**Kick-off: surgical microscope on a mobile overhead floor stand**

Neurosurgery and spine teams need a microscope that reaches over the patient from a stand parked clear of the table. The surgeon must place it with one hand, let go, and find it still there. We plan 200 a year.

**Use**
- Carry accessories from nothing up to 12.2 kg, and still move with one hand.
- Reach 1,700 mm from the centre of the base to the point the microscope hangs from, with the objective 1,100 mm above the floor.
- Objective height adjustable from 700 to 1,400 mm; working distance 250 to 500 mm.
- Turn 300° about the base and 450° about the hanging axis. Tilt sideways ±45°, and fore and aft from −25° to +105°.
- Fine aim of ±12° in both tilts at 2.5°/s or more, without pushing the head.
- When released, or when power fails, hold against 25 N at the grips in any position.
- If the light fails during an operation, it must come back without opening the stand.

**Moving and standing**
- Pass a doorway 2,100 mm high and 1,100 mm wide when parked.
- No more than 420 kg. The push handle takes 250 N.
- IEC 60601-1: no tipping on a 10° slope in the transport position.

**Interfaces and surroundings**
- 230 V single phase, 1,200 W at most.
- A 26-inch medical monitor with VESA 100 holes.
- Operating theatre: sterile drapes, and disinfectant wipes every day.

We have our own machining, assembly and test departments. Our regular suppliers cover plastics, electronics, sheet metal, foundry work, forging, extrusion, printing, optics, tube work and surface treatment.

**Design reasoning**

## What 12.2 kg at 1.7 m means

I estimate the head at 31 kg, so about 43 kg hangs out there with all accessories. The castors stand 397 mm from the base's centre, and the line between two of them is only 281 mm from it. Balance therefore decides the layout.

| Question | Chosen | Alternative, and why it loses |
|---|---|---|
| What carries the head? | Counterweights on a parallelogram | Spring arm: 43 × (1.81 − 0.281) / 0.281 ≈ 234 kg of base just to stand level, before the arm's own weight |
| How does it follow the accessories? | Motor-moved weights plus add-on discs | Motors alone: the 5.3 kg trim weight would need 12.2 × 860 / 5.3 ≈ 1,980 mm of travel |
| Where does side tilt pivot? | A linkage that tilts about the centre of mass | A plain pivot 366 mm above: (7 + 12.2) kg × 9.81 × 0.366 × sin 50° ≈ 53 N m, against an 18 N m brake |

## An arm whose centre of mass stays put

The swing arm turns on a fulcrum 1,060 mm up. It reaches 860 mm to the elbow and 420 mm down to the foot. The top arm is 1,120 mm long. A rear rod makes the lower link copy its angle, so the weights move opposite the head and the balanced arm's centre of mass stays near the fulcrum.

The swing arm goes from 40° back to 45° forward. At 40° forward with the top arm 11° up, reach is 160 + 860 sin 40° + 1,120 cos 11° ≈ 1,810 mm, with the objective at about 1,108 mm.

Two levelling rods, as long as the arms beside them, and a crank at the elbow keep the hanging axis plumb. The top arm is arched to give more headroom under its middle.

## Balancing from bare optics to full load

The moving counterweight is about 69 kg and travels 60 mm outward: 69 × 60 / 1,120 ≈ 3.7 kg at the head. The trim weight inside the swing arm gives 5.3 × 470 / 860 ≈ 2.9 kg about the fulcrum. Each 3.9 kg disc balances about 1.9 kg. Five discs and the motors reach 5 × 1.9 + 2.9 = 12.4 kg. The five spares live in the plinth.

With all discs on and the link tilted 40°, the screw pushes 88 × 9.81 × sin 40° ≈ 555 N plus friction; the drive is rated at 1,100 N. The trim axis lifts 52 N and is rated at 120 N. Torque sensors under the closed brakes of the swing arm and lower link tell the drives when to stop.

## Six axes that lock without power

The surgeon moves balanced axes by hand, so they need brakes, not drives. Permanent-magnet brakes close when power goes: 72 N m on the column, swing arm and foot, 18 N m on the three head axes.

- **Column:** worst case, the grips are 2.3 m out: 72 / 2.3 = 31 N. About 200 kg of arm, centred some 230 mm from the axis, gives 450 N m, before the column's own mass on the other side takes some off. That is at most 4.5 kN on each taper roller bearing, 99 mm apart, and 37 N/mm² in the 50 mm spindle, bored 16.
- **Top arm:** 72 / 1.12 = 64 N. Its brake sits at the foot, which keeps its mass low.
- **Swing arm:** with the foot's brake closed too, the lever runs from fulcrum to tip, 1.87 m with the arms opened widest: 72 / 1.87 = 38 N.
- **Head:** 18 / 0.4 = 45 N.

A worm gearmotor turns each closed tilt brake for fine aim, ±15° at 3°/s. The brake slips at 18 N m; the gearmotor gives 40 N m at stall.

Three slides bring the optics' centre of mass onto the tilt axes. Lifting the bought optics and accessories takes 19.2 × 9.81 = 188 N, plus their housing; each slide is rated at 400 N.

## The rod that carries the head

With the arms opened to 142°, their widest, the rear rod pulls 43 × 9.81 × 1,120 / (260 × sin 38°) ≈ 2.95 kN. The arm's own weight brings my estimate to 3.4 kN. In a 30 × 2 tube that is 3,400 / 176 = 19 N/mm². Its M16 rod ends take 40 kN static. The upper one sits on a 16 mm pin between solid cheeks, with 9 N/mm² on the aluminium.

## Materials and processes at 200 a year

| Pieces | Material | Process, and what it asks of the shape |
|---|---|---|
| Base | Ductile iron | Sand cast; ribs, draft, machined pads |
| Plinth, lower link | Cast iron | Sand cast; their mass is useful low down |
| Column frame, swing arm, top arm | Aluminium A356 | Sand cast round cores; 1.5° draft, openings for the cores |
| Pivot shafts | Steel C45 | Turned; keyways milled for the brakes |
| Drums, discs | Mild steel S235 | Turned; each disc hangs on the last one's spigot |
| Head links, blocks, slide frames | Aluminium 6061-T6 | Milled from plate or block |
| Carriage, sliders, stop ring | Phosphor bronze | Milled; the carriage and sliders run on iron or steel |
| Column covers | Steel DC01 | Laser cut, bent, powder coated |
| Hood, base shell | ABS | Vacuum formed; 3° draft |
| Optics shell, link cover, arm covers | ABS | Injection moulded; 1° draft or less |
| Grips, clips, slide guard | PA12 | Powder printed; no tools |
| Arm rods, push bar | Stainless steel 304 | Sawn tube with welded plugs; bent tube |

Bearings, brakes, gearmotors, castors, lamps, computer, monitor and optical modules are bought. The castors carry 150 kg each; the usual rule, which shares the weight among three, asks for (390 + 12.2) / 3 ≈ 134 kg with all accessories. At 347 mm from the base's centre they would leave the loaded stand only half a degree in hand on the slope. At 397 mm, tan 10.5° × 281 / 245 gives about 12°, for some 5 kg more iron. That sum runs to the castors' pivots. Wheels that trail inward bring the line up to 32 mm nearer, where tan 10.5° × 249 / 245 still gives about 10.7°.

## Light and leads through a turning head

Two 400 W xenon lamps stand behind one door. A motor mirror puts either on the light guide. The guide climbs the rear rod, crosses inside the top arm and drops through the 16 mm bore of the hanging axis with the head loom and video lead. Its bends keep a 60 mm radius. Nothing clamps these leads inside the arm, so 270° of twist each way spreads along them.

## Building and servicing

The base gets its castors and shell, then the turntable with the column frame. The column's units, covers and push bar follow. Next come the first levelling rod, the swing arm with its lower link, the rear rod, the top arm, the bench-built head and the second levelling rod. The monitor goes on last.

For service, the column's panel comes off alone. The three lower shelves then leave from that side, from the bottom up; the top one needs the hood off. An 8 mm pin locks the swing arm, and a 10 mm pin the foot, while discs are changed. Accessories, too, go on and come off only with the arms parked and pinned.

## Check against the brief

| Target | Verdict |
|---|---|
| 0 to 12.2 kg balanced | Not shown yet: the arms reach 12.4 kg by calculation, just 0.2 kg over, on an estimated head. Weigh the head, then set the drum's thickness to suit; head slides and hand force to be tested |
| Reach 1,700 mm at 1,100 mm | Met, 1,810 mm |
| Objective 700 to 1,400 mm | Met, 376 to 1,622 mm with the swing arm upright |
| Working distance | Met, 225 to 600 mm |
| Turning 300° and 450° | Met, 340° and 540° |
| Tilts | Met, ±50° and −30° to +120° |
| Fine aim | Met, ±15° at 3°/s |
| Hold 25 N | Met, 31 N at the worst axis, once balanced and on a level floor |
| Light returns | Second lamp fitted; changeover to be tested |
| Doorway | Met, 1,945 mm high and 1,001 mm wide |
| 420 kg | Estimated under 390 kg with spare discs; to be weighed |
| Handle 250 N | Met, 250 × 116 / 475 ≈ 61 N/mm² at its cross hole; 304 yields at about 200 |
| 10° slope | Estimated 15.7° bare, 12° fully loaded, or 10.7° with the wheels trailing inward; to be tested |
| 1,200 W | 400 + 180 + 70 + 216 = 866 W before supply losses; to be measured |
| 26-inch monitor, VESA 100 | Holes met, 100 × 100 mm. Size missed as drawn: the screen is 556 × 316 mm, or 25.2 inches, so the model needs the real monitor's size and mass |
| Wipes and drapes | Coatings, plastics and drape fit to be tested |

I accept these trade-offs. Heavy accessories mean fitting discs by hand. The swing arm cannot balance itself while upright, so it must be opened or parked first. The twisting leads need a life test.

## Trapped fingers and a sinking head

The model that follows still lacks these two changes, and each holds up its release.

- **Grips:** Missed. The grips pass the head arm by an estimated 17 mm, where a finger needs 25 mm. Longer tilt links must clear a gloved hand; their length has to be worked out, and they add weight to the head.
- **Missing discs:** Missed. 12.2 kg weighs 120 N, but the top arm's brake holds 64 N and the swing arm's 38 N, so the head would sink if the pins came out before the discs were right. The torque sensors feel only what the brakes hold, so the pins need sensors of their own to steer the weights while the brakes are open, and a catch that keeps them in until next to no load is left. Both have to be worked out.

design.py (build123d, millimetres) builds the pieces and their assembly, and ends with product, the parts list, where each made piece names the folder of its shop programs. Its other words: bodies: what moves as one, the first standing still; joins: how the copies of a body hold; joints: a tree, each at 0 in the pose drawn; flexible: thin and springy; stops: copies that meet at the end of a range; loops: pins that close a linkage; couples: gears, screws, belts and cables; followers: pushed along until they touch; cables: drawn only; order: each copy with the way it comes from, and how far; show: about six seconds of the product at work; along: threaded on before the wire is fixed; pushed: stays until it is moved on; in_place: wound, tied or threaded where it sits; carries: the load of its use; yearly: how many are made in a year; spec: the ratings, loads, sizes and flows of such a product; drives: what moves each axis; tools: tool points with their payload; unit: two parts of one bought reducer or screw. Part 1 of 7:

FILE: design.py
"""Surgical microscope on a counterweighted overhead floor stand with six braked axes."""

import math
from bisect import bisect
from functools import cache
from itertools import accumulate

from build123d import *


def polar(radius, angle, centre=(0, 0)):
    return centre[0] + radius * math.cos(math.radians(angle)), centre[1] + radius * math.sin(math.radians(angle))


def circle_of(count, diameter, first=0):
    return [polar(diameter / 2, first + 360 * k / count) for k in range(count)]


def grid(us, vs):
    return [(u, v) for u in us for v in vs]


# ---------------------------------------------------------------- Skeleton
# Points of the linkage are (x, z); the swing arm and the top arm lie in the plane y = 0.
COLUMN_AXIS = (25, 56)
FULCRUM = (185, 1060)
SWING_UP, SWING_DOWN, LEAN = 860, 420, 38
TOP_LENGTH, TAIL = 1120, 260
UPRIGHT, CRANK_LEG, CRANK_ANGLE = 150, 120, 158
ELBOW = polar(SWING_UP, 90 + LEAN, FULCRUM)
FOOT = polar(SWING_DOWN, 270 + LEAN, FULCRUM)
TIP = (ELBOW[0] + TOP_LENGTH, ELBOW[1])
ANCHOR = polar(CRANK_LEG, CRANK_ANGLE, FULCRUM)
HEAD_DROP, HEAD_TURN = 656, -5
OPTICS_SHIFT = 129  # the side slide holds the optics beside axis 5, which so passes through the centre of mass of all that it tilts
INCLINE_X = 33  # axis 6 crosses axis 5 ahead of axis 4, where the optics' centre of mass lies
COLUMN_RANGE, SWING_RANGE, LIFT_RANGE = (-170, 170), (-2, 83), (-5, 90)
ELBOW_RANGE = (-40, 28)  # of the top arm against the level: it keeps the drums 50 above the base and the optics off the floor
HEAD_RANGE, TILT_RANGE, INCLINE_RANGE = (-270, 270), (-50, 50), (-30, 120)
FINE_RANGE = (-15, 15)  # of the fine tilt drives, which run back to their middle whenever their brake is open

# ---------------------------------------------------------------- Shop sizes
CLEAR = {3: 3.4, 4: 4.5, 5: 5.5, 6: 6.6, 8: 9, 10: 11}  # ISO 273 clearance holes
SINK = {3: 6.5, 4: 8.5, 5: 10, 6: 11, 8: 15, 10: 18}  # counterbores
COUNTERSINK = {6: 14, 8: 18.5, 10: 23}
CAP_HEAD = {3: 5.5, 4: 7, 5: 8.5, 6: 10, 8: 13, 10: 16}
CLINCH = {4: (5.4, 0.9, 7.9, 2), 6: (8.75, 0.9, 11.05, 4)}  # clinch nuts: hole, shank, diameter and height
LEAD_IN, CAST_DRAFT, CAST_STOCK, FORM_DRAFT, MOULD_DRAFT, SKIN = 0.5, 1.5, 3, 3, 1, 3
OVERSIZE = 0.025  # of the hardened dowel pins in their reamed holes
SNUG, SLIP, TIGHT, PLAY = 0.01, 0.02, 0.02, 0.04  # the spindle k5 in its bearings; pivot shafts g6 in theirs; housings N7 and hubs; pilots
TAPER_ROLLER, MAIN_BEARING, PIVOT_BEARING = (50, 80, 20), (40, 68, 15), (25, 47, 12)  # 32010, 6008, 6005
SWIVEL_BEARING, TILT_BEARING = (30, 47, 9), (20, 37, 9)  # 6906, 6904
# key: DIN 6885 width, height and length; ways: the depths t1 in the shaft and t2 in the hub
# clip: groove diameter and width, thickness and outside of a DIN 471 ring, and the shaft beyond the hub
BIG_BRAKE = dict(d=128, length=40, bore=62, disc=96, disc_t=10, shaft=35, screw=6, holes=circle_of(4, 112, 45), key=(10, 8, 28), ways=(5, 3.3), nose=11, clip=(33, 1.6, 1.5, 41, 5))
SMALL_BRAKE = dict(d=80, length=26, bore=40, disc=56, disc_t=6, shaft=20, screw=4, holes=circle_of(3, 68, 90), key=(6, 6, 16), ways=(3.5, 2.8), nose=10)
SWIVEL_BRAKE = dict(SMALL_BRAKE, bore=47, disc=58, shaft=28, key=(8, 7, 18), ways=(4, 3.3), clip=(26.6, 1.6, 1.5, 33.5, 4))
SENSOR_T, SENSOR_TURN = 14, 30  # the torque sensors under the brakes of axes 2 and 3
SENSOR_HOLES, CAP_THREADS = circle_of(4, 112, 45 + SENSOR_TURN), (180 - SENSOR_TURN, 270 - SENSOR_TURN)
STOP_PIN, STOP_RADIUS, STOP_DEPTH = 10, 46, 9
BIG_PIN, SMALL_PIN = 12, 5  # dowels
FLANGE_HOLES, FLANGE_PILOT = circle_of(6, 88, 30), 50
JOINT_GAP, CLAMP_HOLE = 2, 6.5  # castings are screwed to the machine's table through such holes

# ---------------------------------------------------------------- Base
BASE_TURN, CASTOR_RADIUS = 18, 397
SKIRT_Z, SHOULDER_Z, SHELL_TOP = 48, 172, 196
SKIRT_LOBE, PLATEAU_LOBE = (CASTOR_RADIUS, 115, 195, 55), (380, 96, 188, 62)  # lobe centre and radius, notch centre and radius
BUMPER_Z, BUMPER_T, BUMPER_FROM = (44, 82), 8, 330
DECK_Z, HUB_Z, HUB_D, RING_D, RIB_Z, RIB = (158, 168), (136, 288), 150, (136, 158), 104, (292, 14)  # rib: reach and thickness
IRON_GAP, IRON_WALL = 1, 7.5
SEAL, SEAL_SLEEVE = (58, 80, 8), 10  # DIN 3760
SHELL_SCREWS, BASE_CLAMPS, COLUMN_STOP_RADIUS = circle_of(4, 216), circle_of(4, 430, 12), 60
WHEEL_D, WHEEL_W, CASTOR_TRAIL, CASTOR_HOLES = 130, 32, 32, grid((-28, 28), (-28, 28))
LOCK_ANGLE, LOCK_RADIUS, LOCK_OFFSET, LOCK_HOLES, LOCK_STROKE = 135, 170, 16, grid((0,), (-56, 34)), 15
LOCK_SHAFT_Z, LOCK_HEX, LOCK_CRANK, LOCK_TURN, LOCK_PAST = -77, 17, 34, 60, 4  # the cranks end past their dead centre
PEDAL_X, PEDAL_ARM = (130, 165), (92, 12, 8)
SPINDLE_FLANGE, SPINDLE_PILOT, SPINDLE_HOLES = (150, 16), 100, circle_of(6, 128, 30)

# ---------------------------------------------------------------- Column
PLINTH = [(-353, 25, 55), (47, 35, 65), (12, 80, 100), (-2, 308, 22), (-388, 310, 20)]
PLINTH_Z, PLINTH_WALL, PLINTH_DECK, PLINTH_SEAT = (252, 438), 6, 9, 441
SPINDLE_TOP = HUB_Z[1] + 2 * JOINT_GAP + SPINDLE_FLANGE[1]
FLOOR_T, FLOOR_SCREWS = 4, [(-396, 40), (-396, 310), (-280, 318), (-130, 318), (8, 310), (76, 148), (-90, -18), (-280, -18)]
STORE_AT, STORE_WAY, STORE_COVER, STORE_SCREWS = (-280, 175), (236, 100), (266, 112), grid((-126, 126), (0,))  # the spare weight discs lie behind a cover in the plinth's back
INLET, INLET_HOLE, INLET_SCREWS, PEDAL_SOCKET, MAINS_WAY = (-50, 380), 48, (-31, 31), (250, 378), (-90, 240)
EARTH_SCREW, BOND_SCREW, WRAP_EARTH, PANEL_EARTH = (-120, 285), (-300, 270), (250, 470), (-340, 470)
MONITOR_WAY, CABLE_CLAMP, LOOM_WAY, WAY_D = (-298, 226), (1116, 13.5), (78, 1052), 25
FOOT_BOLTS, PLINTH_CLAMPS, FRAME_CLAMPS = grid((-340, -250, -160, -70), (136,)), grid((-366, -200, -16), (184, 290)), [(-200, 560), (-200, 800), (-200, 1080), (10, 940), (20, 1090)]
FRAME_Y, FRAME_WALL, RIM_Y, RIM_WALL = (108, 149), 7, 152, 9
FOOT_PINS, CORE_HOLES, CORE_HOLE_D = grid((-295, -115), (130,)), [*FRAME_CLAMPS[:3], (-30, 1030)], 56
AIR_WAYS = [((-340, -222), (190, 245)), ((-178, -112), (190, 262))]
FRAME = [(-370, PLINTH_SEAT + 10, 10), (-20, PLINTH_SEAT + 10, 10), (70, 868, -80), (*FULCRUM, 60), (-60, 1150, 40), (-300, 1090, 40), (-340, 1000, 40)]
NOSE_Y, NOSE_BOSS, ROD_Y = 91, 116, 74
SHELF_Z, SHELF_X, SHELF_T, SHELF_LIP, SHELF_SCREWS = (525, 620, 730, 885), (-345, -45), 2, 24, (-315, -75)
STAYS, STAY_SIDE, BAR_Z = grid((-362, -28), (835, 985)), 25, 985
WRAP_X, WRAP_Y, WRAP_Z, WRAP_T, WRAP_SEAM, WRAP_RADIUS, PANEL_RADIUS = (-398, 10), (102, 320), (439, 795), 1.5, 296, 28, 12
WRAP_SCREWS, HOOD_SCREWS = grid((-330, -60), (480, 690)), [(-330, 810), (-60, 810), (-310, 1075), (-70, 1130)]
DOOR_Y, DOOR_Z, DOOR_LAP, DOOR_SCREWS, DOOR_KNOB = (138, 288), (512, 716), 13, [(144, 545), (144, 683)], (282, 614)
INTERLOCK, INTERLOCK_SCREWS, DOOR_EARTH = (144, 614), grid((-11,), (-27, 27)), (166, 702)
GRILLE_Y, GRILLE_Z, GRILLE_PITCH, GRILLE_SLOT = (168, 258), (545, 622), 6, 3
EXHAUSTS, EXHAUST_FAN, EXHAUST_HOLES, EXHAUST_SLOT = grid((222,), (578, 706)), (120, 38, 112), grid((-52.5, 52.5), (-52.5, 52.5)), (4, 6.5)  # fan: side, depth, air way; slot: width, pitch
HATCH_AT, HATCH_D, HATCH_COVER, HATCH_SCREWS, STOP_AT, STOP_HOLE = (215, 920), 110, 136, circle_of(4, 123, 45), (215, 818), 22
HOOD_Y, HOOD_SEAM, HOOD_FOOT, HOOD_EDGE = (92, 332), 125, 778, 20
NOSE_EDGE = 32
FORMED_EXTRA = 0.08  # the hood's side thins least on its flat, under the screws
HOOD = [(-388, 700, 30), (-2, 700, 30), (-42, 1140, 70), (-150, 1172, 60), (-268, 1184, -34), (-345, 1110, 40), (-338, 1020, 80)]
NOSE = [(-30, 925, 60), (*FULCRUM, 80), (-60, 1140, 78)]
NOSE_SIDE = ((265, 172), (20, 236))
SLOPE_Z, SLOPE_ANGLE = 1008, 25
POD_AT, POD_SIZE, POD_SCREWS, SCREEN = (-170, 112), (262, 208, 24), grid((-95, 95), (-72, -10)), (222, 150)
BAR_D, BAR_BEND, BAR_X, BAR_Y, BAR_ENDS, BAR_BLOCK = 28, 56, (-478, 48), (70, 400), (-222, 284), (46, 42, 36)
LAMP_Y, LAMP_X, FAN_X, LAMP_SUPPLY_X = 215, -112, -187, -275
UNIT_HOLES = grid((-45, 45), (-40, 40))
LAMP_OUTLET, CHANGER, CHANGER_HOLES, GUIDE_SOCKET = (42, 40), ((-44, 2), (240, 284), 165), grid((-68, -54), (277,)), (-8, 257)
BOARD, BOARD_HOLES, BOARD_AT, STANDOFF = (140, 100, 1.6), grid((-65, 65), (-45, 45)), (LAMP_SUPPLY_X, LAMP_Y), 8
PLUGS = {"supply": (62, -22), "head": (62, 18), "stop": (-63, 0), "bus": (-50, 43), "fans": (-35, 43), "lamps": (-14, 43), "lights": (8, 43), "changer": (32, 43),
         "trim": (-63, 21), "torque 2": (-63, -22), "weight": (-46, -43), "torque 3": (-28, -43), "brake 1": (-13, -43), "brake 2": (1, -43), "brake 3": (15, -43), "pedal": (38, -43)}

# ---------------------------------------------------------------- Monitor
POST, POST_BLOCK_Z, POST_SCREWS = (-298, 180), (1040, 1128), grid((-316, -280), (1054, 1084))
ROOF, ROOF_LIP, ROOF_SCREWS, HOOD_SEAL_T = ((-356, -192), (RIM_Y + 1, 280)), 14, grid((POST[0],), (165, 197)), 2
SWIVEL_D, SWIVEL_H = 48, 32
SPIGOT_D, SPIGOT_FLAT, SET_SCREW_AT = 16, 7, 13  # a set screw on each spigot's flat clocks the swivels
MONITOR_ARM, ARM_RISE, RISER = 94, 72, (62, 88)
MONITOR, MONITOR_AT, MONITOR_HINGE, VESA = (590, 58, 360), (-340, 232, 1578), 22, grid((-50, 50), (-50, 50))  # VESA 100
MONITOR_SWING, MONITOR_TURN, MONITOR_TILT = (-35, 35), (-90, 90), (-10, 10)

# ---------------------------------------------------------------- Swing arm and counterweight
SWING = [(0, -SWING_DOWN, 60), (0, 0, 70), (0, SWING_UP, 53), (0, 0, 70)]
SWING_HALF, SWING_EDGE, SWING_WALL, FORK_HALF, FORK_DEPTH = 45, 15, 6, 31, 105
BOSS_D, BOSS_Y, BARREL_Y, BARREL_FLOOR, BARREL_ROOM = 152, (-62, 68), (-50, 80), 12, 132
CAP_Y, CAP_D = (-140, 86), 148
HAND_LOCK, HAND_LOCK_Y, HAND_LOCK_SCREWS, BARREL_LOCK = (-80, -112), 76, grid((-19, 19), (-96,)), (28, -19)
LANYARD_AT, HAND_HOLE, HAND_HOLE_D = -325, (0, -215), 44  # the leads are drawn into the arm through this hole
# The trim weight of axis 2 runs inside the swing arm. It stands at the top with bare optics, and comes down as accessories are added.
TRIM_X, TRIM_RAIL, TRIM_Z, TRIM_SLED = 18, (36, 26), (52, 695), 50
TRIM_AT, TRIM_RANGE, TRIM_WEIGHT = 625, (-24, 470), (76, (-20, 36), 200)
TRIM_FIXING = [(30, 170), (6, 640), (30, 640)]
TRIM_FACE, TRIM_SCREWS = SWING_HALF - SWING_WALL - TRIM_RAIL[1] - 1, grid((TRIM_X,), (TRIM_AT - 16, TRIM_AT + 16))
LOCK_COLLAR_D, LOCK_PIN, LOCK_THREAD, COLLAR_PIN = 57, 10, 16, (10, 45)
LINK_Y, LINK_HALF, LINK_END, LINK_HUB = (-135, -92), 48, 635, (12, -5, 72)
WEIGHT_AT, WEIGHT_RANGE, CARRIAGE, CARRIAGE_BOLTS = 520, (-60, 20), (80, 64), grid((-26, 26), (-20, 20))
FOOT_WEIGHT, FOOT_WEIGHT_T, FOOT_WEIGHT_SCREWS = [(22, -10, 84), (-174, 50, 10), (-174, -55, 10)], 40, [(68, -8), (-74, -16), (-74, 16)]
LINK_CLAMPS = [(0, 0), (-112, 0), (-198, -14), (-198, 14)]
DISC_SPIGOT, DISC_SOCKET = (60, 7), (60, 7.5)
DRUM_D, DRUM_T, DRUM_CAP_T, DISC_T, DRUM_GAP = 230, 125, 24, 34, 0.5
# Weight discs are stacked under the drum's cap, each hanging on the spigot of the one before. Each weighs 3.9 kg and balances 1.9 kg at the head about both axis 2 and axis 3.
# The two motor weights cover 3 kg more with any number of discs, so that the spare discs take the stand from bare optics to 12.2 kg of accessories without a gap.
WEIGHT_DISCS, SPARE_DISCS, WEIGHT_DISC_T, WEIGHT_DISC_CIRCLE = 2, 5, 12, 90
WEIGHT_MOTOR, WEIGHT_MOTOR_AT, WEIGHT_SCREW = (96, 36, 36), 437, (12, 3, 175, 20, 36)  # screw: diameter, lead, length; nut: diameter, length
LINK_COVER, LINK_COVER_Y, LINK_COVER_SCREWS, LINK_COVER_BAND = [(22, -10, 90), (-238, 0, 60)], (-149, -53), grid((-72,), (-38, 38)), (22, 0.8)
ROD_D, ROD_WALL, ROD_END, ROD_PLUG, TOP_ROD_Y = 30, 2, 35, (6, 22), -50
REAR_PIN, REAR_PIN_THREAD, REAR_BALL, REAR_END, REAR_NUT = 16, 15, 21, 42, (24, 8)  # the rear rod carries the head, 3.4 kN at most, on M16 rod ends
SLEEVE, HOSE_CLAMP_AT, HOSE_CLIP_AT, GUIDE_AT, GUIDE_D = (48, 78, 255), 885, 530, (-24, -17), 24
FERRULE, GUIDE_WALL, BAR_WALL, BAR_SLEEVE = (38, 64), 1.5, 2, 12

# ---------------------------------------------------------------- Top arm
# Rows: x from the elbow, lower and upper edge, half width.
ARCH = [(-308, -22, 36, 25), (-245, -24, 60, 27), (-140, -5, 112, 28), (-60, -6, 136, 28), (0, 14, 146, 28), (60, 56, 156, 28), (150, 92, 170, 29), (290, 122, 192, 31),
        (470, 138, 207, 31), (650, 138, 203, 31), (795, 120, 185, 30), (970, 86, 156, 29), (1075, 54, 132, 28), (1152, 36, 108, 27)]
ARCH_WALL, ARCH_FULL, LUG_HALF = 6, 4.5, 28.5
ELBOW_LUG, TIP_LUG = [(0, 0, 42), (-20, 22, 30)], [(TOP_LENGTH, 0, 38), (TOP_LENGTH - 2, 48, 32)]
HOSE_PORT, ARCH_WINDOW = (-142, 29), 17
TIP_STOP = 46
TAIL_CHEEK, TAIL_GAP, TAIL_PIN_HALF = [(-TAIL, 0, 30), (-TAIL + 48, 42, 24)], 22, 22.5  # the solid cheeks on both sides of the rod's eye
CRANK_Y, UPRIGHT_Y, CRANK_SHAFT_Y = (-86, 80), -66, (-66, 77)
CRANK_PIN, CRANK_PIN_Y = (8, 50), (-56.5, 68)
FRONT_LINK = [(-44, -56, 6), (70, -56, 6), (56, 20, 20), (78, 62, -26), (6, 150, 24), (-6, 150, 22), (-25, 30, 25)]
MOUNT_X, MOUNT_Y, MOUNT_Z, MOUNT_SCREWS = (-56, 76), (-86, 54), (-107, -62), grid((-26, 50), (-70, -48))

# ---------------------------------------------------------------- Head: its origin is where axes 4 and 5 meet
CARRIER_X, CARRIER_Y, CARRIER_EDGE, HEAD_HUB_Z, TILT_BLOCK_Z = (-50, 56), (-54, 54), 12, (444, 547), 260
CARRIER_SCREWS, CARRIER_PINS = grid((-36, 36), (-40, 40)), [(-22, -46), (22, 46)]
SWIVEL_FLANGE, SWIVEL_HOLES, SWIVEL_SPAN, SWIVEL_BORE, FLOAT_RING, FLOAT_PINS = (76, 10), circle_of(4, 60, 45), (492, 536), 16, (76, 11.7), (23.5, 32)
TILT_PIVOTS, TILT_STOP = (366, 289), (25, 5)  # stop: radius and depth of its slot
TILT_REACH, TILT_ROD = 252, 347  # the optics and their grips pass the head arm and the links wherever axes 5 and 6 and the slides stand
TILT_WALL, TILT_ROOM, TILT_FLANGE, GEAR, GEAR_HOLES, GEAR_MOTOR = 34, 84, (62, 8), (80, 24, 6), circle_of(3, 68, 90), (-26, 22, 92)
TILT_LINK_X, HEAD_ARM_X, HEAD_COVER_X, HEAD_CROWN_Z, HEAD_ARM_TOP = (-70, -52), (-72 - TILT_WALL, -72), (-172, -146), 338, 462
HEAD_ARM = [(0, -44, 33), (0, 20, 33), (52, 90, -24), (52, 314, -24), (18, 344, 14), (14, 444, 18), (-26, 444, 18), (-30, 346, 14), (-46, 312, -18), (0, 289, 28), (-38, 238, -32), (-46, 96, -40), (0, 20, 33)]
HEAD_ARM_WAIST, HEAD_COVER_WALL, WELL_FLOOR, DUCT, DUCT_D = (11, 96, 238), 2.5, 4, -126, 22  # waist: its middle, from and to
HEAD_COVER_SCREWS, HEAD_CROWN_SCREWS = grid((-26, 26), (-22,)) + grid((-21, 21), (308,)), [(-36, 358), (-34, 450), (22, 450)]
POD_Z, POD_FIXING = -44, grid((-9, 9), (-7,))
YOKE_D, YOKE_Y, YOKE_SCREWS, TONGUE = 102, (128, 252), [polar(46.5, a, (INCLINE_X, 0)) for a in (45, 165, 285)], ((202, 250), 33, 11)  # tongue: from and to, half height, reach behind the shafts
SIDE_RANGE, SIDE_AXIS, SIDE_SHAFTS, SIDE_SHAFT, SIDE_BUSH, SIDE_FACE = (-2, 60), -40, 22, (12, 130), (14, 20), -29
GUARD_T, GUARD_GAP, GUARD_EDGE, GUARD_SCREWS = 2.5, 0.5, -20, grid((-27,), (212, 240))
SLIDE_X, SLIDE_W, SLIDE_T, SLIDE_FLOOR, SLIDE_RANGE, SLIDER = (-38, 113), 72, 22, 6, (-6, 28), (46, 54)
SLIDE_B_AT = 24  # with bare optics slide A stands near its back end and slide B near its top: accessories behind and above call for the rest
SLIDE_HOLES, SLIDE_RODS, SLIDE_AXIS, SLIDE_MOTOR, SLIDE_SCREW = grid((-10.5, 10.5), (-10.5, 10.5)), 19, 14.5, (44, 16, 16), (5, 1, 86, 8, 17)
SLIDE_PINS = [(8.5, -18.5), (-8.5, 18.5)]  # as they lie in a slide frame
OPTICS = [(-28, -110, 20), (66, -96, 34), (64, -4, 40), (4, 127, 26), (-26, 131, 22)]
OPTICS_Y, OPTICS_PLATE, OPTICS_EDGE, OPTICS_SCREWS = (-70, 72), 12, 18, [(-22, 112), (62, 14)]
OPTICAL_AXIS, OBJECTIVE, ZOOM_Z, ZOOM_SCREWS, ZOOM_KNOB = 28, (80, -168), (-62, 128), [(-24, 116), (12, 120), (-20, -56), (70, -48)], (-18, 78)
TUBE_SEAT, TUBE_ANGLE, CAMERA_X, EYE_BASE = (52, 66), 28, -12, 64
ZOOM_FACE, ZOOM_BACK, REAR_PORT, LIGHT_PORT = -44, -40, 40, (78, 48, -69)
HEAD_BOARD_SIZE, HEAD_BOARD_FIXING = (120, 76, 1.6), grid((-55, 55), (-33, 33))
HEAD_PLUGS = {"loom": (-44.5, 0), "carrier": (-37, -33), "incline": (-16, -33), "slide A": (2, -33), "slide B": (19, -33), "slide C": (36, -33),
              "near grip": (-38, 33), "far grip": (-17, 33), "pod": (0, 33), "lens": (36, 33)}
OPTICS_WAY, GRIP_WAY, GRIP_PIN_Y, GRIP_SCREW_Z = (82, -74), (-4, -21), 64.5, 14
GRIP_BAR, GRIP_BAR_D, GRIP_STOCK, GRIP_Y, GRIP_ANGLE, GRIP_LENGTH, GRIP_BUTTON = (-28, -98), 16, 18, 94, 32, 128, 22
GRIP_ROWS = [(-6, 0, 30, 30), (-34, 3, 46, 38), (-52, 2, 43, 37), (-70, 1, 40, 36), (-100, -2, 42, 36), (6 - GRIP_LENGTH, -3, 34, 30), (-GRIP_LENGTH, -3, 20, 18)]  # z, middle, depth, width
THUMB_SWITCH = -17


# ---------------------------------------------------------------- Sketches and features
WAYS = {"x": Vector(1, 0, 0), "y": Vector(0, 1, 0), "z": Vector(0, 0, 1)}
CUT = Mode.SUBTRACT


def level(axis, at):
    """The sketch plane square to an axis: (y, z) for x, (x, z) for y, (x, y) for z."""
    return {"x": Plane.YZ.offset(at), "y": Plane.XZ.offset(-at), "z": Plane.XY.offset(at)}[axis]


def belt(circles, inset=0):
    """The face that a belt round these circles (u, v, radius) encloses, anticlockwise; a negative radius makes a hollow."""
    circles = [(u, v, r - inset) for u, v, r in circles]
    if len(circles) == 1:
        return Face(Wire.make_circle(circles[0][2], Plane((*circles[0][:2], 0))))
    normals = [math.degrees(math.atan2(b[1] - a[1], b[0] - a[0]) - math.acos((a[2] - b[2]) / math.dist(a[:2], b[:2]))) for a, b in zip(circles, circles[1:] + circles[:1])]
    edges = []
    for k, (u, v, r) in enumerate(circles):
        sweep = (normals[k] - normals[k - 1]) % 360 if r > 0 else -((normals[k - 1] - normals[k]) % 360)
        ahead = circles[(k + 1) % len(circles)]
        edges.append(Edge.make_three_point_arc(*[polar(r, normals[k - 1] + sweep * f, (u, v)) for f in (0, 0.5, 1)]))
        edges.append(Edge.make_line(polar(r, normals[k], (u, v)), polar(ahead[2], normals[k], ahead)))
    return Face(Wire(edges))


def corners(us, vs, radius):
    """The four corner circles of a rounded rectangle."""
    return [(us[0] + radius, vs[0] + radius, radius), (us[1] - radius, vs[0] + radius, radius), (us[1] - radius, vs[1] - radius, radius), (us[0] + radius, vs[1] - radius, radius)]


def about(size, middle=0):
    return middle - size / 2, middle + size / 2


def polygon(*points):
    return Face(Wire.make_polygon(points))


def rect(us, vs, radius=0):
    return belt(corners(us, vs, radius)) if radius else polygon((us[0], vs[0]), (us[1], vs[0]), (us[1], vs[1]), (us[0], vs[1]))


def hexagon(across):
    return polygon(*circle_of(6, across / math.cos(math.pi / 6)))


def disc(d, at=(0, 0)):
    return belt([(*at, d / 2)])


def arc_slot(radius, first, last, pin):
    """A curved slot that lets a pin run from one angle to the other."""
    half, spare = pin / 2 + 0.5, math.degrees(0.47 / radius)
    first, last = first + spare, last - spare
    side = lambda r: Edge.make_three_point_arc(*[polar(r, a) for a in (first, (first + last) / 2, last)])
    end = lambda a, way: Edge.make_three_point_arc(polar(radius - half, a), polar(half, a + 90 * way, polar(radius, a)), polar(radius + half, a))
    return Face(Wire([side(radius - half), end(last, 1), side(radius + half), end(first, -1)]))


def half_section(*points):
    """Half the section of a round piece about z, through (diameter, z), (diameter, z, chamfer) or (diameter, z, 0, radius)."""
    with BuildSketch() as sketch:
        Polygon(*[(p[0] / 2, p[1]) for p in points], align=None)
        for d, z, *edge in points:
            if edge:
                (fillet if len(edge) == 2 else chamfer)(sketch.vertices().sort_by_distance((d / 2, z, 0))[0], edge[-1])
    return Plane.XZ * sketch.sketch


def pad(face, axis, start, end, mode=Mode.ADD):
    return extrude(level(axis, start) * face, end - start, dir=WAYS[axis], mode=mode)


def drafted(circles, axis, start, end, draft=CAST_DRAFT, inset=0, edge=0):
    """A solid that narrows from start to end, with its end's edge rounded."""
    lean = abs(end - start) * math.tan(math.radians(draft))
    solid = Solid.make_loft([(level(axis, start) * belt(circles, inset)).outer_wire(), (level(axis, end) * belt(circles, inset + lean)).outer_wire()], ruled=True)
    return solid.fillet(edge, rim(solid, axis, end)) if edge else solid


def boss(d, points, axis, start, end):
    add([drafted([(*p, d / 2)], axis, start, end) for p in points])


def rim(shape, axis, at):
    """The outer edges of the flat faces that lie at this level."""
    way = WAYS[axis]
    return [e for f in shape.faces() if abs(f.center().dot(way) - at) < 1e-4 and abs(f.normal_at().dot(way)) > 0.9999 for e in f.outer_wire().edges()]


def holes(d, points, axis, start, end):
    extrude([level(axis, start) * disc(d, p) for p in points], end - start, dir=WAYS[axis], mode=CUT)


def counterbores(size, points, axis, start, end, depth=None):
    holes(CLEAR[size], points, axis, start, end)
    holes(SINK[size], points, axis, start, start + math.copysign(depth or size + 0.5, end - start))


def countersinks(size, points, top):
    """Through holes down along z for ISO 10642 screws."""
    holes(CLEAR[size], points, "z", top, 0)
    add([Solid.make_cone(COUNTERSINK[size] / 2, 0, COUNTERSINK[size] / 2, Plane((*p, top), z_dir=(0, 0, -1))) for p in points], mode=CUT)


def seat(d, point, axis, start, end):
    """A bearing seat or pilot bore with its lead-in."""
    holes(d, [point], axis, start, end)
    add(Solid.make_cone(d / 2 + LEAD_IN, d / 2, LEAD_IN, Plane(level(axis, start).from_local_coords(point), z_dir=WAYS[axis] * (end - start))), mode=CUT)


def bearing_seat(outer, point, axis, start, end):
    seat(outer - TIGHT, point, axis, start, end)


def hole_from(point, way, d, depth):
    add(Solid.make_cylinder(d / 2, depth, Plane(point, z_dir=way)), mode=CUT)


def spot(axis, at, point=(0, 0), way=1):
    """The place of a part whose z points along an axis (or against it), and whose x is the sketch's u."""
    plane = level(axis, at)
    return Location(Plane(plane.from_local_coords(point), plane.x_dir, WAYS[axis] * way))


def spots(axis, at, points, way=1, on=Location()):
    return [on * spot(axis, at, p, way) for p in points]


def side(point, lean=0):
    return Pos(point[0], 0, point[1]) * Rot(0, -lean, 0)


def arch_section(x, low, high, half):
    """A full oval across x, whose flanks lean in from y = 0 for draft."""
    turns = [k * math.pi / 400 for k in range(401)]
    lean, edges = half * math.tan(math.radians(2 * CAST_DRAFT)), []
    for way in (1, -1):
        rise = [math.sin(t) ** (2 / ARCH_FULL) if 0 < k < 400 else 0 for k, t in enumerate(turns)]
        fine = [Vector(x, way * half * r, (low + high) / 2 + ((high - low) / 2 - lean * r) * math.copysign(abs(math.cos(t)) ** (2 / ARCH_FULL), math.cos(t))) for t, r in zip(turns, rise)]
        run = [0, *accumulate((b - a).length for a, b in zip(fine, fine[1:]))]
        marks = [(bisect(run, s := run[-1] * k / 12) - 1, s) for k in range(1, 12)]
        points = [fine[0], *(fine[i] + (fine[i + 1] - fine[i]) * ((s - run[i]) / (run[i + 1] - run[i])) for i, s in marks), fine[-1]]
        edges.append(Edge.make_spline(points, [Vector(0, out * way * half, -lean).normalized() * (run[-1] / 12) for out in (1, -1)], parameters=list(range(13)), scale=False))
    return Wire(edges)


def even(rows, count):
    """Rows at even steps, on curves that pass through the given ones and never overshoot them."""
    steps = [math.hypot(b[0] - a[0], max(abs(v - u) for u, v in zip(a[1:], b[1:]))) for a, b in zip(rows, rows[1:])]
    rates = [[(v - u) / h for u, v in zip(a, b)] for a, b, h in zip(rows, rows[1:], steps)]
    slopes = [rates[0], *([2 * p * q / (p + q) if p * q > 0 else 0 for p, q in zip(a, b)] for a, b in zip(rates, rates[1:])), rates[-1]]
    out = []
    for i in range(count):
        s, k = i * sum(steps) / (count - 1), 0
        while k < len(steps) - 1 and s > steps[k]:
            s, k = s - steps[k], k + 1
        t, h = s / steps[k], steps[k]
        out.append([(1 + 2 * t) * (1 - t) ** 2 * a + t * (1 - t) ** 2 * h * p + t * t * (3 - 2 * t) * b + t * t * (t - 1) * h * q for a, b, p, q in zip(rows[k], rows[k + 1], slopes[k], slopes[k + 1])])
    return out


def arch_body(wall=0):
    """The top arm's lofted body with round ends; with a wall, the room inside it."""
    rows = []
    for k, (x, low, high, half) in enumerate(ARCH):
        before, after = ARCH[max(k - 1, 0)], ARCH[min(k + 1, len(ARCH) - 1)]
        below, above = (wall * math.hypot(1, (after[i] - before[i]) / (after[0] - before[0])) for i in (1, 2))
        rows.append((x, low + below, high - above, half - wall))
    ends = []
    for (x, low, high, half), way in ((rows[0], 1), (rows[-1], -1)):
        middle, radius = (low + high) / 2, (high - low) / 2
        ends.append([(x + way * (wall + radius * (1 - math.sqrt(1 - f * f))), middle - radius * f, middle + radius * f, half * (0.6 + 0.4 * f)) for f in (0.3, 0.6, 0.85, 1)])
    return Solid.make_loft([arch_section(*row) for row in even(ends[0] + rows[1:-1] + ends[1][::-1], 64)])


# ---------------------------------------------------------------- Base
def lobes(centre, radius, notch, notch_radius):
    return [c for k in range(4) for c in ((*polar(centre, 90 * k), radius), (*polar(notch * math.sqrt(2), 90 * k + 45), -notch_radius))]


def iron_body(inside=False, below=0):
    """Follows the inside of the shell's skirt."""
    inset = SKIN + IRON_GAP + inside * IRON_WALL
    return drafted(lobes(*SKIRT_LOBE), "z", SKIRT_Z - below, DECK_Z[not inside], FORM_DRAFT, inset - below * math.tan(math.radians(FORM_DRAFT)), 26 - inset)


def base_outside(stock=0):
    with BuildPart() as part:
        add(iron_body())
        boss(18, SHELL_SCREWS, "z", DECK_Z[1], SHELL_TOP - SKIN + stock)
        boss(HUB_D, [(0, 0)], "z", DECK_Z[1], HUB_Z[1] + stock)
    return part.part


def base_casting(stock=0):
    """A ribbed tub of ductile iron with the hub of axis 1. Its wall comes down round each castor, where it backs the bumper"""
    with BuildPart() as part:
        add(base_outside(stock))
        add(iron_body(True, 1), mode=CUT)
        pad(rect(*[about(2 * BUMPER_FROM - 20)] * 2), "z", SKIRT_Z, RIB_Z, CUT)
        boss(HUB_D - 4, [(0, 0)], "z", DECK_Z[0], HUB_Z[0] - stock)
        add(drafted([(0, 0, RING_D[1] / 2)], "z", DECK_Z[0], RIB_Z) - drafted([(0, 0, RING_D[0] / 2 + 2)], "z", RIB_Z, DECK_Z[0]))
        for k, place in enumerate(castor_places(0)):
            add(Rot(0, 0, 90 * k) * drafted(corners((RING_D[0] / 2 + 3, RIB[0]), about(RIB[1]), 3), "z", DECK_Z[0], RIB_Z))
            add(place * drafted(corners(about(82), about(82), 10), "z", DECK_Z[0], CASTOR_TOP - stock))
        add([place * drafted(corners(about(50), (-68, 46), 10), "z", DECK_Z[0], CASTOR_TOP - stock) for place in lock_places(0)])
    return part.part


def lock_places(z):
    return [Rot(0, 0, LOCK_ANGLE) * Pos(way * LOCK_RADIUS, LOCK_OFFSET, z) for way in (1, -1)]


def castor_places(z):
    return [Rot(0, 0, 90 * k) * Pos(CASTOR_RADIUS, 0, z) for k in range(4)]


CASTOR_TOP = DECK_Z[0] - 11
CASTOR_BOLTS = [tuple((place * Pos(*p)).position)[:2] for place in castor_places(0) for p in CASTOR_HOLES]
LOCK_BOLTS = [tuple((place * Pos(*p)).position)[:2] for place in lock_places(0) for p in LOCK_HOLES]
SPINDLE_NUT, BASE_BORE = HUB_Z[0] + 14, 70
LOWER_ROLLER, UPPER_ROLLER = SPINDLE_NUT + SEAL_SLEEVE, HUB_Z[1] - SEAL[2] - 1


def make_base():
    with BuildPart() as part:
        add(base_casting())
        holes(BASE_BORE, [(0, 0)], "z", *HUB_Z)
        bearing_seat(TAPER_ROLLER[1], (0, 0), "z", HUB_Z[1], UPPER_ROLLER - TAPER_ROLLER[2])
        bearing_seat(TAPER_ROLLER[1], (0, 0), "z", HUB_Z[0], LOWER_ROLLER + TAPER_ROLLER[2])
        pad(arc_slot(COLUMN_STOP_RADIUS, COLUMN_RANGE[0] - BASE_TURN, COLUMN_RANGE[1] - BASE_TURN, STOP_PIN), "z", HUB_Z[1], HUB_Z[1] - STOP_DEPTH, CUT)
        holes(6, BIG_BRAKE["holes"], "z", HUB_Z[0], HUB_Z[0] + 16)
        holes(8, CASTOR_BOLTS + LOCK_BOLTS, "z", CASTOR_TOP, DECK_Z[1])
        holes(5, SHELL_SCREWS, "z", SHELL_TOP - SKIN, SHELL_TOP - SKIN - 14)
        holes(CLAMP_HOLE, BASE_CLAMPS, "z", *DECK_Z)
    return part.part


def shell_body(inset=0, below=0):
    """Four lobes with a round shoulder, and a raised plateau that runs into their flanks."""
    slope = math.tan(math.radians(FORM_DRAFT))
    skirt = drafted(lobes(*SKIRT_LOBE), "z", SKIRT_Z - below, SHOULDER_Z - inset, FORM_DRAFT, inset - below * slope, 26 - inset)
    return skirt + drafted(lobes(*PLATEAU_LOBE), "z", SHOULDER_Z - 40, SHELL_TOP - inset, FORM_DRAFT, inset, 13 - inset)


def make_base_shell():
    with BuildPart() as part:
        add(shell_body())
        add(shell_body(SKIN, 1), mode=CUT)
        holes(HUB_D + 6, [(0, 0)], "z", SHELL_TOP, SHELL_TOP - SKIN)
        holes(6.6, SHELL_SCREWS, "z", SHELL_TOP, SHELL_TOP - SKIN)
        hole_at(lock_places(CASTOR_TOP)[0] * spot("x", 70, (0, LOCK_SHAFT_Z)), 24, 30)  # the pedal's shaft
    return part.part


def bumper_room():
    slope = math.tan(math.radians(FORM_DRAFT))
    return drafted(lobes(*SKIRT_LOBE), "z", *BUMPER_Z, FORM_DRAFT, (BUMPER_Z[0] - SKIRT_Z) * slope + 0.1)


def make_bumper():
    with BuildPart() as part:
        add(drafted(lobes(*SKIRT_LOBE), "z", *BUMPER_Z, FORM_DRAFT, -BUMPER_T, 5))
        add(bumper_room(), mode=CUT)
        split(bisect_by=Plane.YZ.offset(BUMPER_FROM))
    return part.part


def shaft_section(flange, gap, bearing, span, nut, brake, pilot, bore=0, fit=-SLIP):
    """A flanged pivot shaft along z from its flange's seat: shoulder, two bearing seats, the locknut's thread and the brake's stub with its circlip."""
    (flange_d, flange_t), (d, outer, _) = flange, bearing
    first, stub = flange_t + gap, brake["shaft"]
    last, shoulder = first + span, round(d + 0.27 * (outer - d))
    end = last + nut + brake["length"] + brake["disc_t"]
    thread, (root, groove, _, _, beyond) = last + nut + brake["nose"], brake["clip"]
    start = [(bore, -6), (pilot - PLAY, -6, LEAD_IN), (pilot - PLAY, 0)] if pilot else [(bore, 0)]
    return half_section(*start, (flange_d - PLAY, 0, LEAD_IN), (flange_d - PLAY, flange_t, LEAD_IN), (shoulder, flange_t), (shoulder, first, LEAD_IN), (d + fit, first), (d + fit, last - 4),
                        (d - 2.4, last - 4), (d - 2.4, last - 1), (d, last - 1), (d, thread, min(1, (d - stub) / 4)), (stub + TIGHT, thread), (stub + TIGHT, end),
                        (root, end), (root, end + groove), (stub + TIGHT, end + groove), (stub + TIGHT, end + beyond, LEAD_IN), (bore, end + beyond))


def key_middle(brake):
    """From the brake's mounting face to the middle of its key."""
    return (brake["nose"] + brake["length"] + brake["disc_t"]) / 2


def keyway(brake, z):
    width, _, length = brake["key"]
    face = belt([(0, z - (length - width) / 2, width / 2), (0, z + (length - width) / 2, width / 2)])
    pad(face, "x", brake["shaft"] / 2 - brake["ways"][0], brake["shaft"] / 2 + 1, CUT)


SPINDLE_SPAN, SPINDLE_BRAKE = UPPER_ROLLER - SPINDLE_NUT, SPINDLE_TOP - HUB_Z[0]


def make_spindle():
    """Hollow for the lead of the first brake"""
    with BuildPart() as part:
        revolve(shaft_section(SPINDLE_FLANGE, SPINDLE_TOP - SPINDLE_FLANGE[1] - UPPER_ROLLER, TAPER_ROLLER, SPINDLE_SPAN, SPINDLE_NUT - HUB_Z[0], BIG_BRAKE, SPINDLE_PILOT, 16, SNUG), Axis.Z)
        countersinks(8, SPINDLE_HOLES, SPINDLE_FLANGE[1])
        holes(STOP_PIN, [(COLUMN_STOP_RADIUS, 0)], "z", SPINDLE_FLANGE[1], 0)
        keyway(BIG_BRAKE, SPINDLE_BRAKE + key_middle(BIG_BRAKE))
    return part.part


def make_seal_sleeve():
    """The track of the lower seal, which keeps the rollers' grease off the brake"""
    return bush(SEAL[0], TAPER_ROLLER[0] + 0.1, SEAL_SLEEVE)


def make_pedal_shaft():
    """Turns the cranks of both floor locks"""
    with BuildPart() as part:
        pad(hexagon(LOCK_HEX), "x", LOCK_COLLAR_X[0] - 2 * LOCK_RADIUS, PEDAL_X[1])
    return part.part


LOCK_COLLAR_X = (-36.2, -24.2)


def pedal_blank():
    y, z, radius = PEDAL_ARM
    with BuildPart() as part:
        pad(belt([(0, 0, 17), (y, z, radius), (-y, z, radius)]), "x", *PEDAL_X)
        holes(LOCK_HEX, [(0, 0)], "x", *PEDAL_X)
        holes(6, [(sum(PEDAL_X) / 2, 0)], "z", -17, 0)
    return part.part


def make_pedal():
    """A rocker: one end sets the floor locks and the other frees them. Two pads of 600 N take about 17 N m, which is 200 N on it"""
    with BuildPart() as part:
        add(pedal_blank())
        pad(hexagon(LOCK_HEX + 0.1), "x", *PEDAL_X, CUT)
    return part.part


# ---------------------------------------------------------------- Column
def plinth_outside(stock=0):
    pad_face = corners((-384, -6), (FRAME_Y[0] - 2, RIM_Y + 4), 8)
    return drafted(PLINTH, "z", *PLINTH_Z, edge=12) + drafted(pad_face, "z", PLINTH_Z[1] - 2, PLINTH_SEAT + stock)


def plinth_casting(stock=0):
    under = PLINTH_Z[1] - PLINTH_DECK
    with BuildPart() as part:
        add(plinth_outside(stock))
        add(drafted(PLINTH, "z", PLINTH_Z[0], under, inset=PLINTH_WALL, edge=6), mode=CUT)
        boss(SPINDLE_FLANGE[0] + 8, [COLUMN_AXIS], "z", under, SPINDLE_TOP - stock)
        add(drafted(corners((-385, 10), about(30, FOOT_BOLTS[0][1]), 12), "z", under, under - 45))
        add(drafted(corners((-385, -32), about(10, 20), 4), "z", under, under - 45))
        add(drafted([(*COLUMN_AXIS, SPINDLE_PILOT / 2 - 2)], "z", SPINDLE_TOP - 4, under, 2), mode=CUT)
        boss(18, FLOOR_SCREWS, "z", PLINTH_Z[0], PLINTH_Z[0] + 20)
        pad(rect(about(STORE_WAY[0], STORE_AT[1]), (PLINTH_Z[0] - 20, PLINTH_Z[0] + STORE_WAY[1]), 16), "x", -420, -392, CUT)
        for way in AIR_WAYS:
            pad(rect(*way, 12), "z", under - 1, PLINTH_Z[1], CUT)  # cooling air rises into the column
        hole_from((COLUMN_AXIS[0] - 85, COLUMN_AXIS[1], SPINDLE_TOP + 45), (1, 0, 0), 24, 50)  # way of the brake's lead
    return part.part


def plinth_wall(a, b, along, z):
    """A place on the flat skirt between two corners of the plinth, z outward; along counts from the first."""
    normal = math.degrees(math.atan2(b[1] - a[1], b[0] - a[0]) - math.acos((a[2] - b[2]) / math.dist(a[:2], b[:2])))
    foot = polar(along, normal + 90, polar(a[2] - (z - PLINTH_Z[0]) * math.tan(math.radians(CAST_DRAFT)), normal, a))
    return Location(Plane((*foot, z), (*polar(1, normal + 90), 0), (*polar(1, normal), math.tan(math.radians(CAST_DRAFT)))))


INLET_PLACE = plinth_wall(PLINTH[3], PLINTH[4], PLINTH[3][0] - INLET[0], INLET[1])
SOCKET_PLACE = plinth_wall(PLINTH[2], PLINTH[3], PEDAL_SOCKET[0] - PLINTH[2][1] - 30, PEDAL_SOCKET[1])
STORE_PLACE = plinth_wall(PLINTH[4], PLINTH[0], PLINTH[4][1] - STORE_AT[1], PLINTH_Z[0] + STORE_COVER[1] / 2)
SOCKET_WALL = PLINTH_WALL * math.cos(math.radians(CAST_DRAFT))


def hole_at(place, d, depth, point=(0, 0), above=1):
    add(place * Pos(*point, -depth) * Solid.make_cylinder(d / 2, depth + above), mode=CUT)


def make_plinth():
    with BuildPart() as part:
        add(plinth_casting())
        seat(SPINDLE_PILOT, COLUMN_AXIS, "z", SPINDLE_TOP, SPINDLE_TOP + 8)
        holes(8, [(COLUMN_AXIS[0] + u, COLUMN_AXIS[1] + v) for u, v in SPINDLE_HOLES], "z", SPINDLE_TOP, SPINDLE_TOP + 20)
        counterbores(10, FOOT_BOLTS, "z", PLINTH_Z[1] - PLINTH_DECK - 45, PLINTH_SEAT, 2)
        holes(WAY_D, [MAINS_WAY], "z", PLINTH_Z[1], PLINTH_Z[1] - PLINTH_DECK)
        holes(BIG_PIN, FOOT_PINS, "z", PLINTH_SEAT, PLINTH_SEAT - 14)
        holes(4, [EARTH_SCREW, BOND_SCREW], "z", PLINTH_Z[1], PLINTH_Z[1] - PLINTH_DECK)
        holes(CLAMP_HOLE, PLINTH_CLAMPS, "z", PLINTH_Z[1], PLINTH_Z[1] - PLINTH_DECK)
        hole_at(INLET_PLACE, INLET_HOLE, PLINTH_WALL + 2)
        for v in INLET_SCREWS:
            hole_at(INLET_PLACE, 4, PLINTH_WALL + 2, (0, v))
        hole_at(SOCKET_PLACE, 20, PLINTH_WALL + 2)
        holes(5, FLOOR_SCREWS, "z", PLINTH_Z[0], PLINTH_Z[0] + 11)
        for point in STORE_SCREWS:
            hole_at(STORE_PLACE, 4, PLINTH_WALL + 2, point)
    return part.part


def make_plinth_floor():
    """Shuts the room of the mains inlet from below, and carries the spare weight discs"""
    with BuildPart() as part:
        pad(belt(PLINTH, 2), "z", -FLOOR_T, 0)
        holes(HUB_D + 2, [COLUMN_AXIS], "z", -FLOOR_T, 0)
        holes(6, FLOOR_SCREWS, "z", -FLOOR_T, 0)
        holes(CLINCH[6][0], shifted(DISC_SCREWS, *STORE_AT), "z", -FLOOR_T, 0)
        pad(Sketch([belt([(x, y, 2) for y in (150, 270)]) for x in range(-152, -7, 9)]), "z", -FLOOR_T, 0, CUT)  # cooling air comes in here
    return part.part


def make_store_cover():
    with BuildPart() as part:
        pad(rect(about(STORE_COVER[0]), about(STORE_COVER[1]), 6), "z", 0, WRAP_T)
        holes(CLEAR[4], STORE_SCREWS, "z", 0, WRAP_T)
    return part.part


SHELF_HOLES = [(x, z - SHELF_LIP + 9) for x in SHELF_SCREWS for z in SHELF_Z]
BAR_PAD, BAR_PAD_Y = (BAR_ENDS[0], BAR_Z), BAR_Y[0] + BAR_BLOCK[2] / 2
ROD_BALL = 14
INTERLOCK_PLACE = Pos(FRAME[1][0] + FRAME[1][2], FRAME_Y[0]) * Rot(0, 0, CAST_DRAFT) * spot("x", 0, (INTERLOCK[0] - FRAME_Y[0], INTERLOCK[1]))


def frame_outside(stock=0):
    (near, back), far = FRAME_Y, RIM_Y + stock
    with BuildPart() as part:
        add(drafted(FRAME, "y", near, back))
        boss(NOSE_BOSS, [FULCRUM], "y", near, far)
        add(drafted([(*FULCRUM, 34)], "y", RIM_Y + CAST_STOCK, near + 9, 2, edge=6), mode=CUT)
        boss(22, SHELF_HOLES + POST_SCREWS, "y", back, far)
        boss(32, STAYS, "y", back, far)
        boss(NOSE_BOSS, [FULCRUM], "y", near, NOSE_Y - stock)
        boss(22, WRAP_SCREWS, "y", near, WRAP_Y[0] + WRAP_T - stock)
        boss(22, HOOD_SCREWS, "y", near, HOOD_Y[0] + SKIN - stock)
        boss(22, [BAR_PAD], "y", near, BAR_PAD_Y - stock)
        boss(22, [ANCHOR], "y", near, ROD_Y + ROD_BALL / 2 - stock)
        add(drafted(corners((FRAME[0][0] + 4, FRAME[1][0] - 4), (PLINTH_SEAT - CAST_STOCK, PLINTH_SEAT + 12), 4), "y", near, back))
    return part.part


def frame_core(prints=0):
    """The room between the frame's two walls, with a pillar round each screw, and the holes that the core leaves by."""
    near, back = FRAME_Y[0] + FRAME_WALL, FRAME_Y[1] - FRAME_WALL
    outline = [(u + way * 3, v + 16, 4) for (u, v, _), way in zip(FRAME, (1, -1))] + [(u, v, r - RIM_WALL) for u, v, r in FRAME[2:]]
    with BuildPart() as part:
        pad(belt(outline), "y", near, back)
        for d, points in ((NOSE_BOSS + 2, [FULCRUM]), (37, STAYS + [LOOM_WAY]), (20, SHELF_HOLES + POST_SCREWS + WRAP_SCREWS + HOOD_SCREWS + FRAME_CLAMPS[3:] + [BAR_PAD, ANCHOR])):
            holes(d, points, "y", near, back)
        for x, _ in FOOT_BOLTS:
            pad(rect(about(28, x), (PLINTH_SEAT, PLINTH_SEAT + 40), 8), "y", near, back, CUT)
        boss(CORE_HOLE_D, CORE_HOLES, "y", back, FRAME_Y[1] + prints)
    return part.part


def frame_casting(stock=0):
    """A closed aluminium box, stiff in bending and twist, that carries the fulcrum on its nose"""
    return frame_outside(stock) - frame_core()

def make_column_frame():
    with BuildPart() as part:
        add(frame_casting())
        split(bisect_by=Plane.XY.offset(PLINTH_SEAT))
        seat(FLANGE_PILOT, FULCRUM, "y", NOSE_Y, NOSE_Y + 8)
        holes(CLEAR[8], [(FULCRUM[0] + u, FULCRUM[1] + v) for u, v in FLANGE_HOLES], "y", NOSE_Y, RIM_Y)
        holes(10, FOOT_BOLTS, "z", PLINTH_SEAT, PLINTH_SEAT + 30)
        holes(BIG_PIN, FOOT_PINS, "z", PLINTH_SEAT, PLINTH_SEAT + 14)
        holes(5, SHELF_HOLES, "y", RIM_Y, RIM_Y - 16)
        for point in INTERLOCK_SCREWS:
            hole_at(INTERLOCK_PLACE, 4, RIM_WALL + 1, point)
        holes(8, POST_SCREWS, "y", RIM_Y, RIM_Y - 20)
        counterbores(8, STAYS, "y", FRAME_Y[0], RIM_Y, 20)
        holes(4, WRAP_SCREWS, "y", WRAP_Y[0] + WRAP_T, WRAP_Y[0] + WRAP_T + 12)
        holes(5, HOOD_SCREWS, "y", HOOD_Y[0] + SKIN, HOOD_Y[0] + SKIN + 14)
        holes(8, [BAR_PAD], "y", BAR_PAD_Y, BAR_PAD_Y + 24)
        holes(10, [ANCHOR], "y", ROD_Y + ROD_BALL / 2, ROD_Y + ROD_BALL / 2 + 26)
        holes(WAY_D, [LOOM_WAY], "y", *FRAME_Y)
        holes(CLAMP_HOLE, FRAME_CLAMPS, "y", *FRAME_Y)
    return part.part


def slope_plane(inset=0):
    """The hood's sloping face: x along the column, y up the slope, z outward."""
    return Plane((0, HOOD_Y[1], SLOPE_Z), (-1, 0, 0), (0, *polar(1, SLOPE_ANGLE))).offset(-inset)


def hood_body(far, inset=0, beyond=0):
    """One half of the hood, from the seam or from beyond it outward: the tower's top and the nose."""
    seam, start = HOOD_SEAM + (-beyond if far else beyond), inset - beyond * math.tan(math.radians(FORM_DRAFT))
    if not far:
        return drafted(HOOD, "y", seam, HOOD_Y[0] + inset, FORM_DRAFT, start, HOOD_EDGE - inset) + drafted(NOSE, "y", seam, HOOD_Y[0] + inset, FORM_DRAFT, start, 8 - inset)
    tower = drafted(HOOD, "y", seam, HOOD_Y[1] - inset, FORM_DRAFT, start).split(slope_plane(inset), Keep.BOTTOM).solid()
    top, slope = (next(f for f in tower.faces() if f.normal_at().dot(way) > 0.9999) for way in (WAYS["y"], slope_plane().z_dir))
    tower = tower.fillet(40 - inset, [e for e in top.edges() if e in slope.edges()])
    outward = [f for f in tower.faces() if f.normal_at().Y > 0.5]
    tower = tower.fillet(HOOD_EDGE - inset, [e for f in outward for e in f.edges() if sum(e in g.edges() for g in outward) == 1])
    (x0, y0), (x1, y1) = NOSE_SIDE
    cheek = Plane((x0, y0, 0), z_dir=(y1 - y0, x0 - x1, 0)).offset(-inset)
    nose = drafted(NOSE, "y", seam, HOOD_Y[1] - 40, FORM_DRAFT, start).split(cheek, Keep.BOTTOM).solid()
    nose = nose.fillet(NOSE_EDGE - inset, next(f for f in nose.faces() if f.normal_at().dot(cheek.z_dir) > 0.9999).edges())
    return tower + nose.split(slope_plane(inset + 0.5), Keep.BOTTOM)


POD_PLACE = Location(slope_plane()) * Pos(-POD_AT[0], POD_AT[1])


def hood_back(y, z):
    """A place on the hood's flat back, z outward."""
    lean = math.radians(FORM_DRAFT)
    return Location(Plane((HOOD[0][0] - HOOD[0][2] + (y - HOOD_SEAM) * math.tan(lean), y, z), (math.sin(lean), math.cos(lean), 0), (-math.cos(lean), math.sin(lean), 0)))


HATCH_PLACE, STOP_PLACE = hood_back(*HATCH_AT), hood_back(*STOP_AT)
POST_SET_SCREW = (POST[1], POST_BLOCK_Z[1] - SET_SCREW_AT)
BAR_SUPPORTS = [(STAYS[3][0] + STAY_SIDE / 2, BAR_X[1] - BAR_BLOCK[2] / 2), (STAYS[1][0] - STAY_SIDE / 2, BAR_X[0] + BAR_D / 2)]  # stay's face and bar's side, front and rear


def hood_half(far):
    with BuildPart() as part:
        add(hood_body(far))
        add(hood_body(far, SKIN), mode=CUT)
        split(bisect_by=Plane.XY.offset(HOOD_FOOT))
        split(bisect_by=level("y", HOOD_SEAM + (0.4 if far else -0.4)), keep=Keep.BOTTOM if far else Keep.TOP)
    return part.part


def make_hood_side():
    with BuildPart() as part:
        add(hood_half(False))
        face = ("y", HOOD_Y[0], HOOD_Y[0] + SKIN)
        holes(NOSE_BOSS + 4, [FULCRUM], *face)
        holes(25, [BAR_PAD, ANCHOR, LOOM_WAY], *face)
        holes(6.6, HOOD_SCREWS, *face)
    return part.part


def make_hood():
    with BuildPart() as part:
        add(hood_half(True))
        holes(6.6, STAYS, "y", HOOD_Y[1], HOOD_Y[1] - SKIN)
        holes(SWIVEL_D + 2, [POST], "z", 1135, 1160)
        holes(12, [MONITOR_WAY], "z", 1135, 1160)
        holes(25, [(BAR_ENDS[1], BAR_Z)], "x", 5, 35)
        holes(25, [(BAR_ENDS[1], BAR_Z)], "x", -395, -425)
        for point in POD_SCREWS:
            hole_at(POD_PLACE, 4.5, SKIN + 1, point)
        hole_at(POD_PLACE, 20, SKIN + 1, (0, -40))
        holes(HATCH_D, [HATCH_AT], "x", -400, -425)
        for point in HATCH_SCREWS:
            hole_at(HATCH_PLACE, 2.8, SKIN + 1, point)
        hole_at(STOP_PLACE, STOP_HOLE, SKIN + 1)
        holes(9, [POST_SET_SCREW], "x", -370, -395)  # a key frees the monitor's arm through it
    return part.part


def slotted_circle(d):
    width, pitch = EXHAUST_SLOT
    rows = [pitch * k for k in range(-int(d / 2 / pitch - 0.6), int(d / 2 / pitch - 0.6) + 1)]
    reach = lambda v: round(math.sqrt((d / 2 - width / 2) ** 2 - v * v))
    return [belt([(-reach(v), v, width / 2), (reach(v), v, width / 2)]) for v in rows]
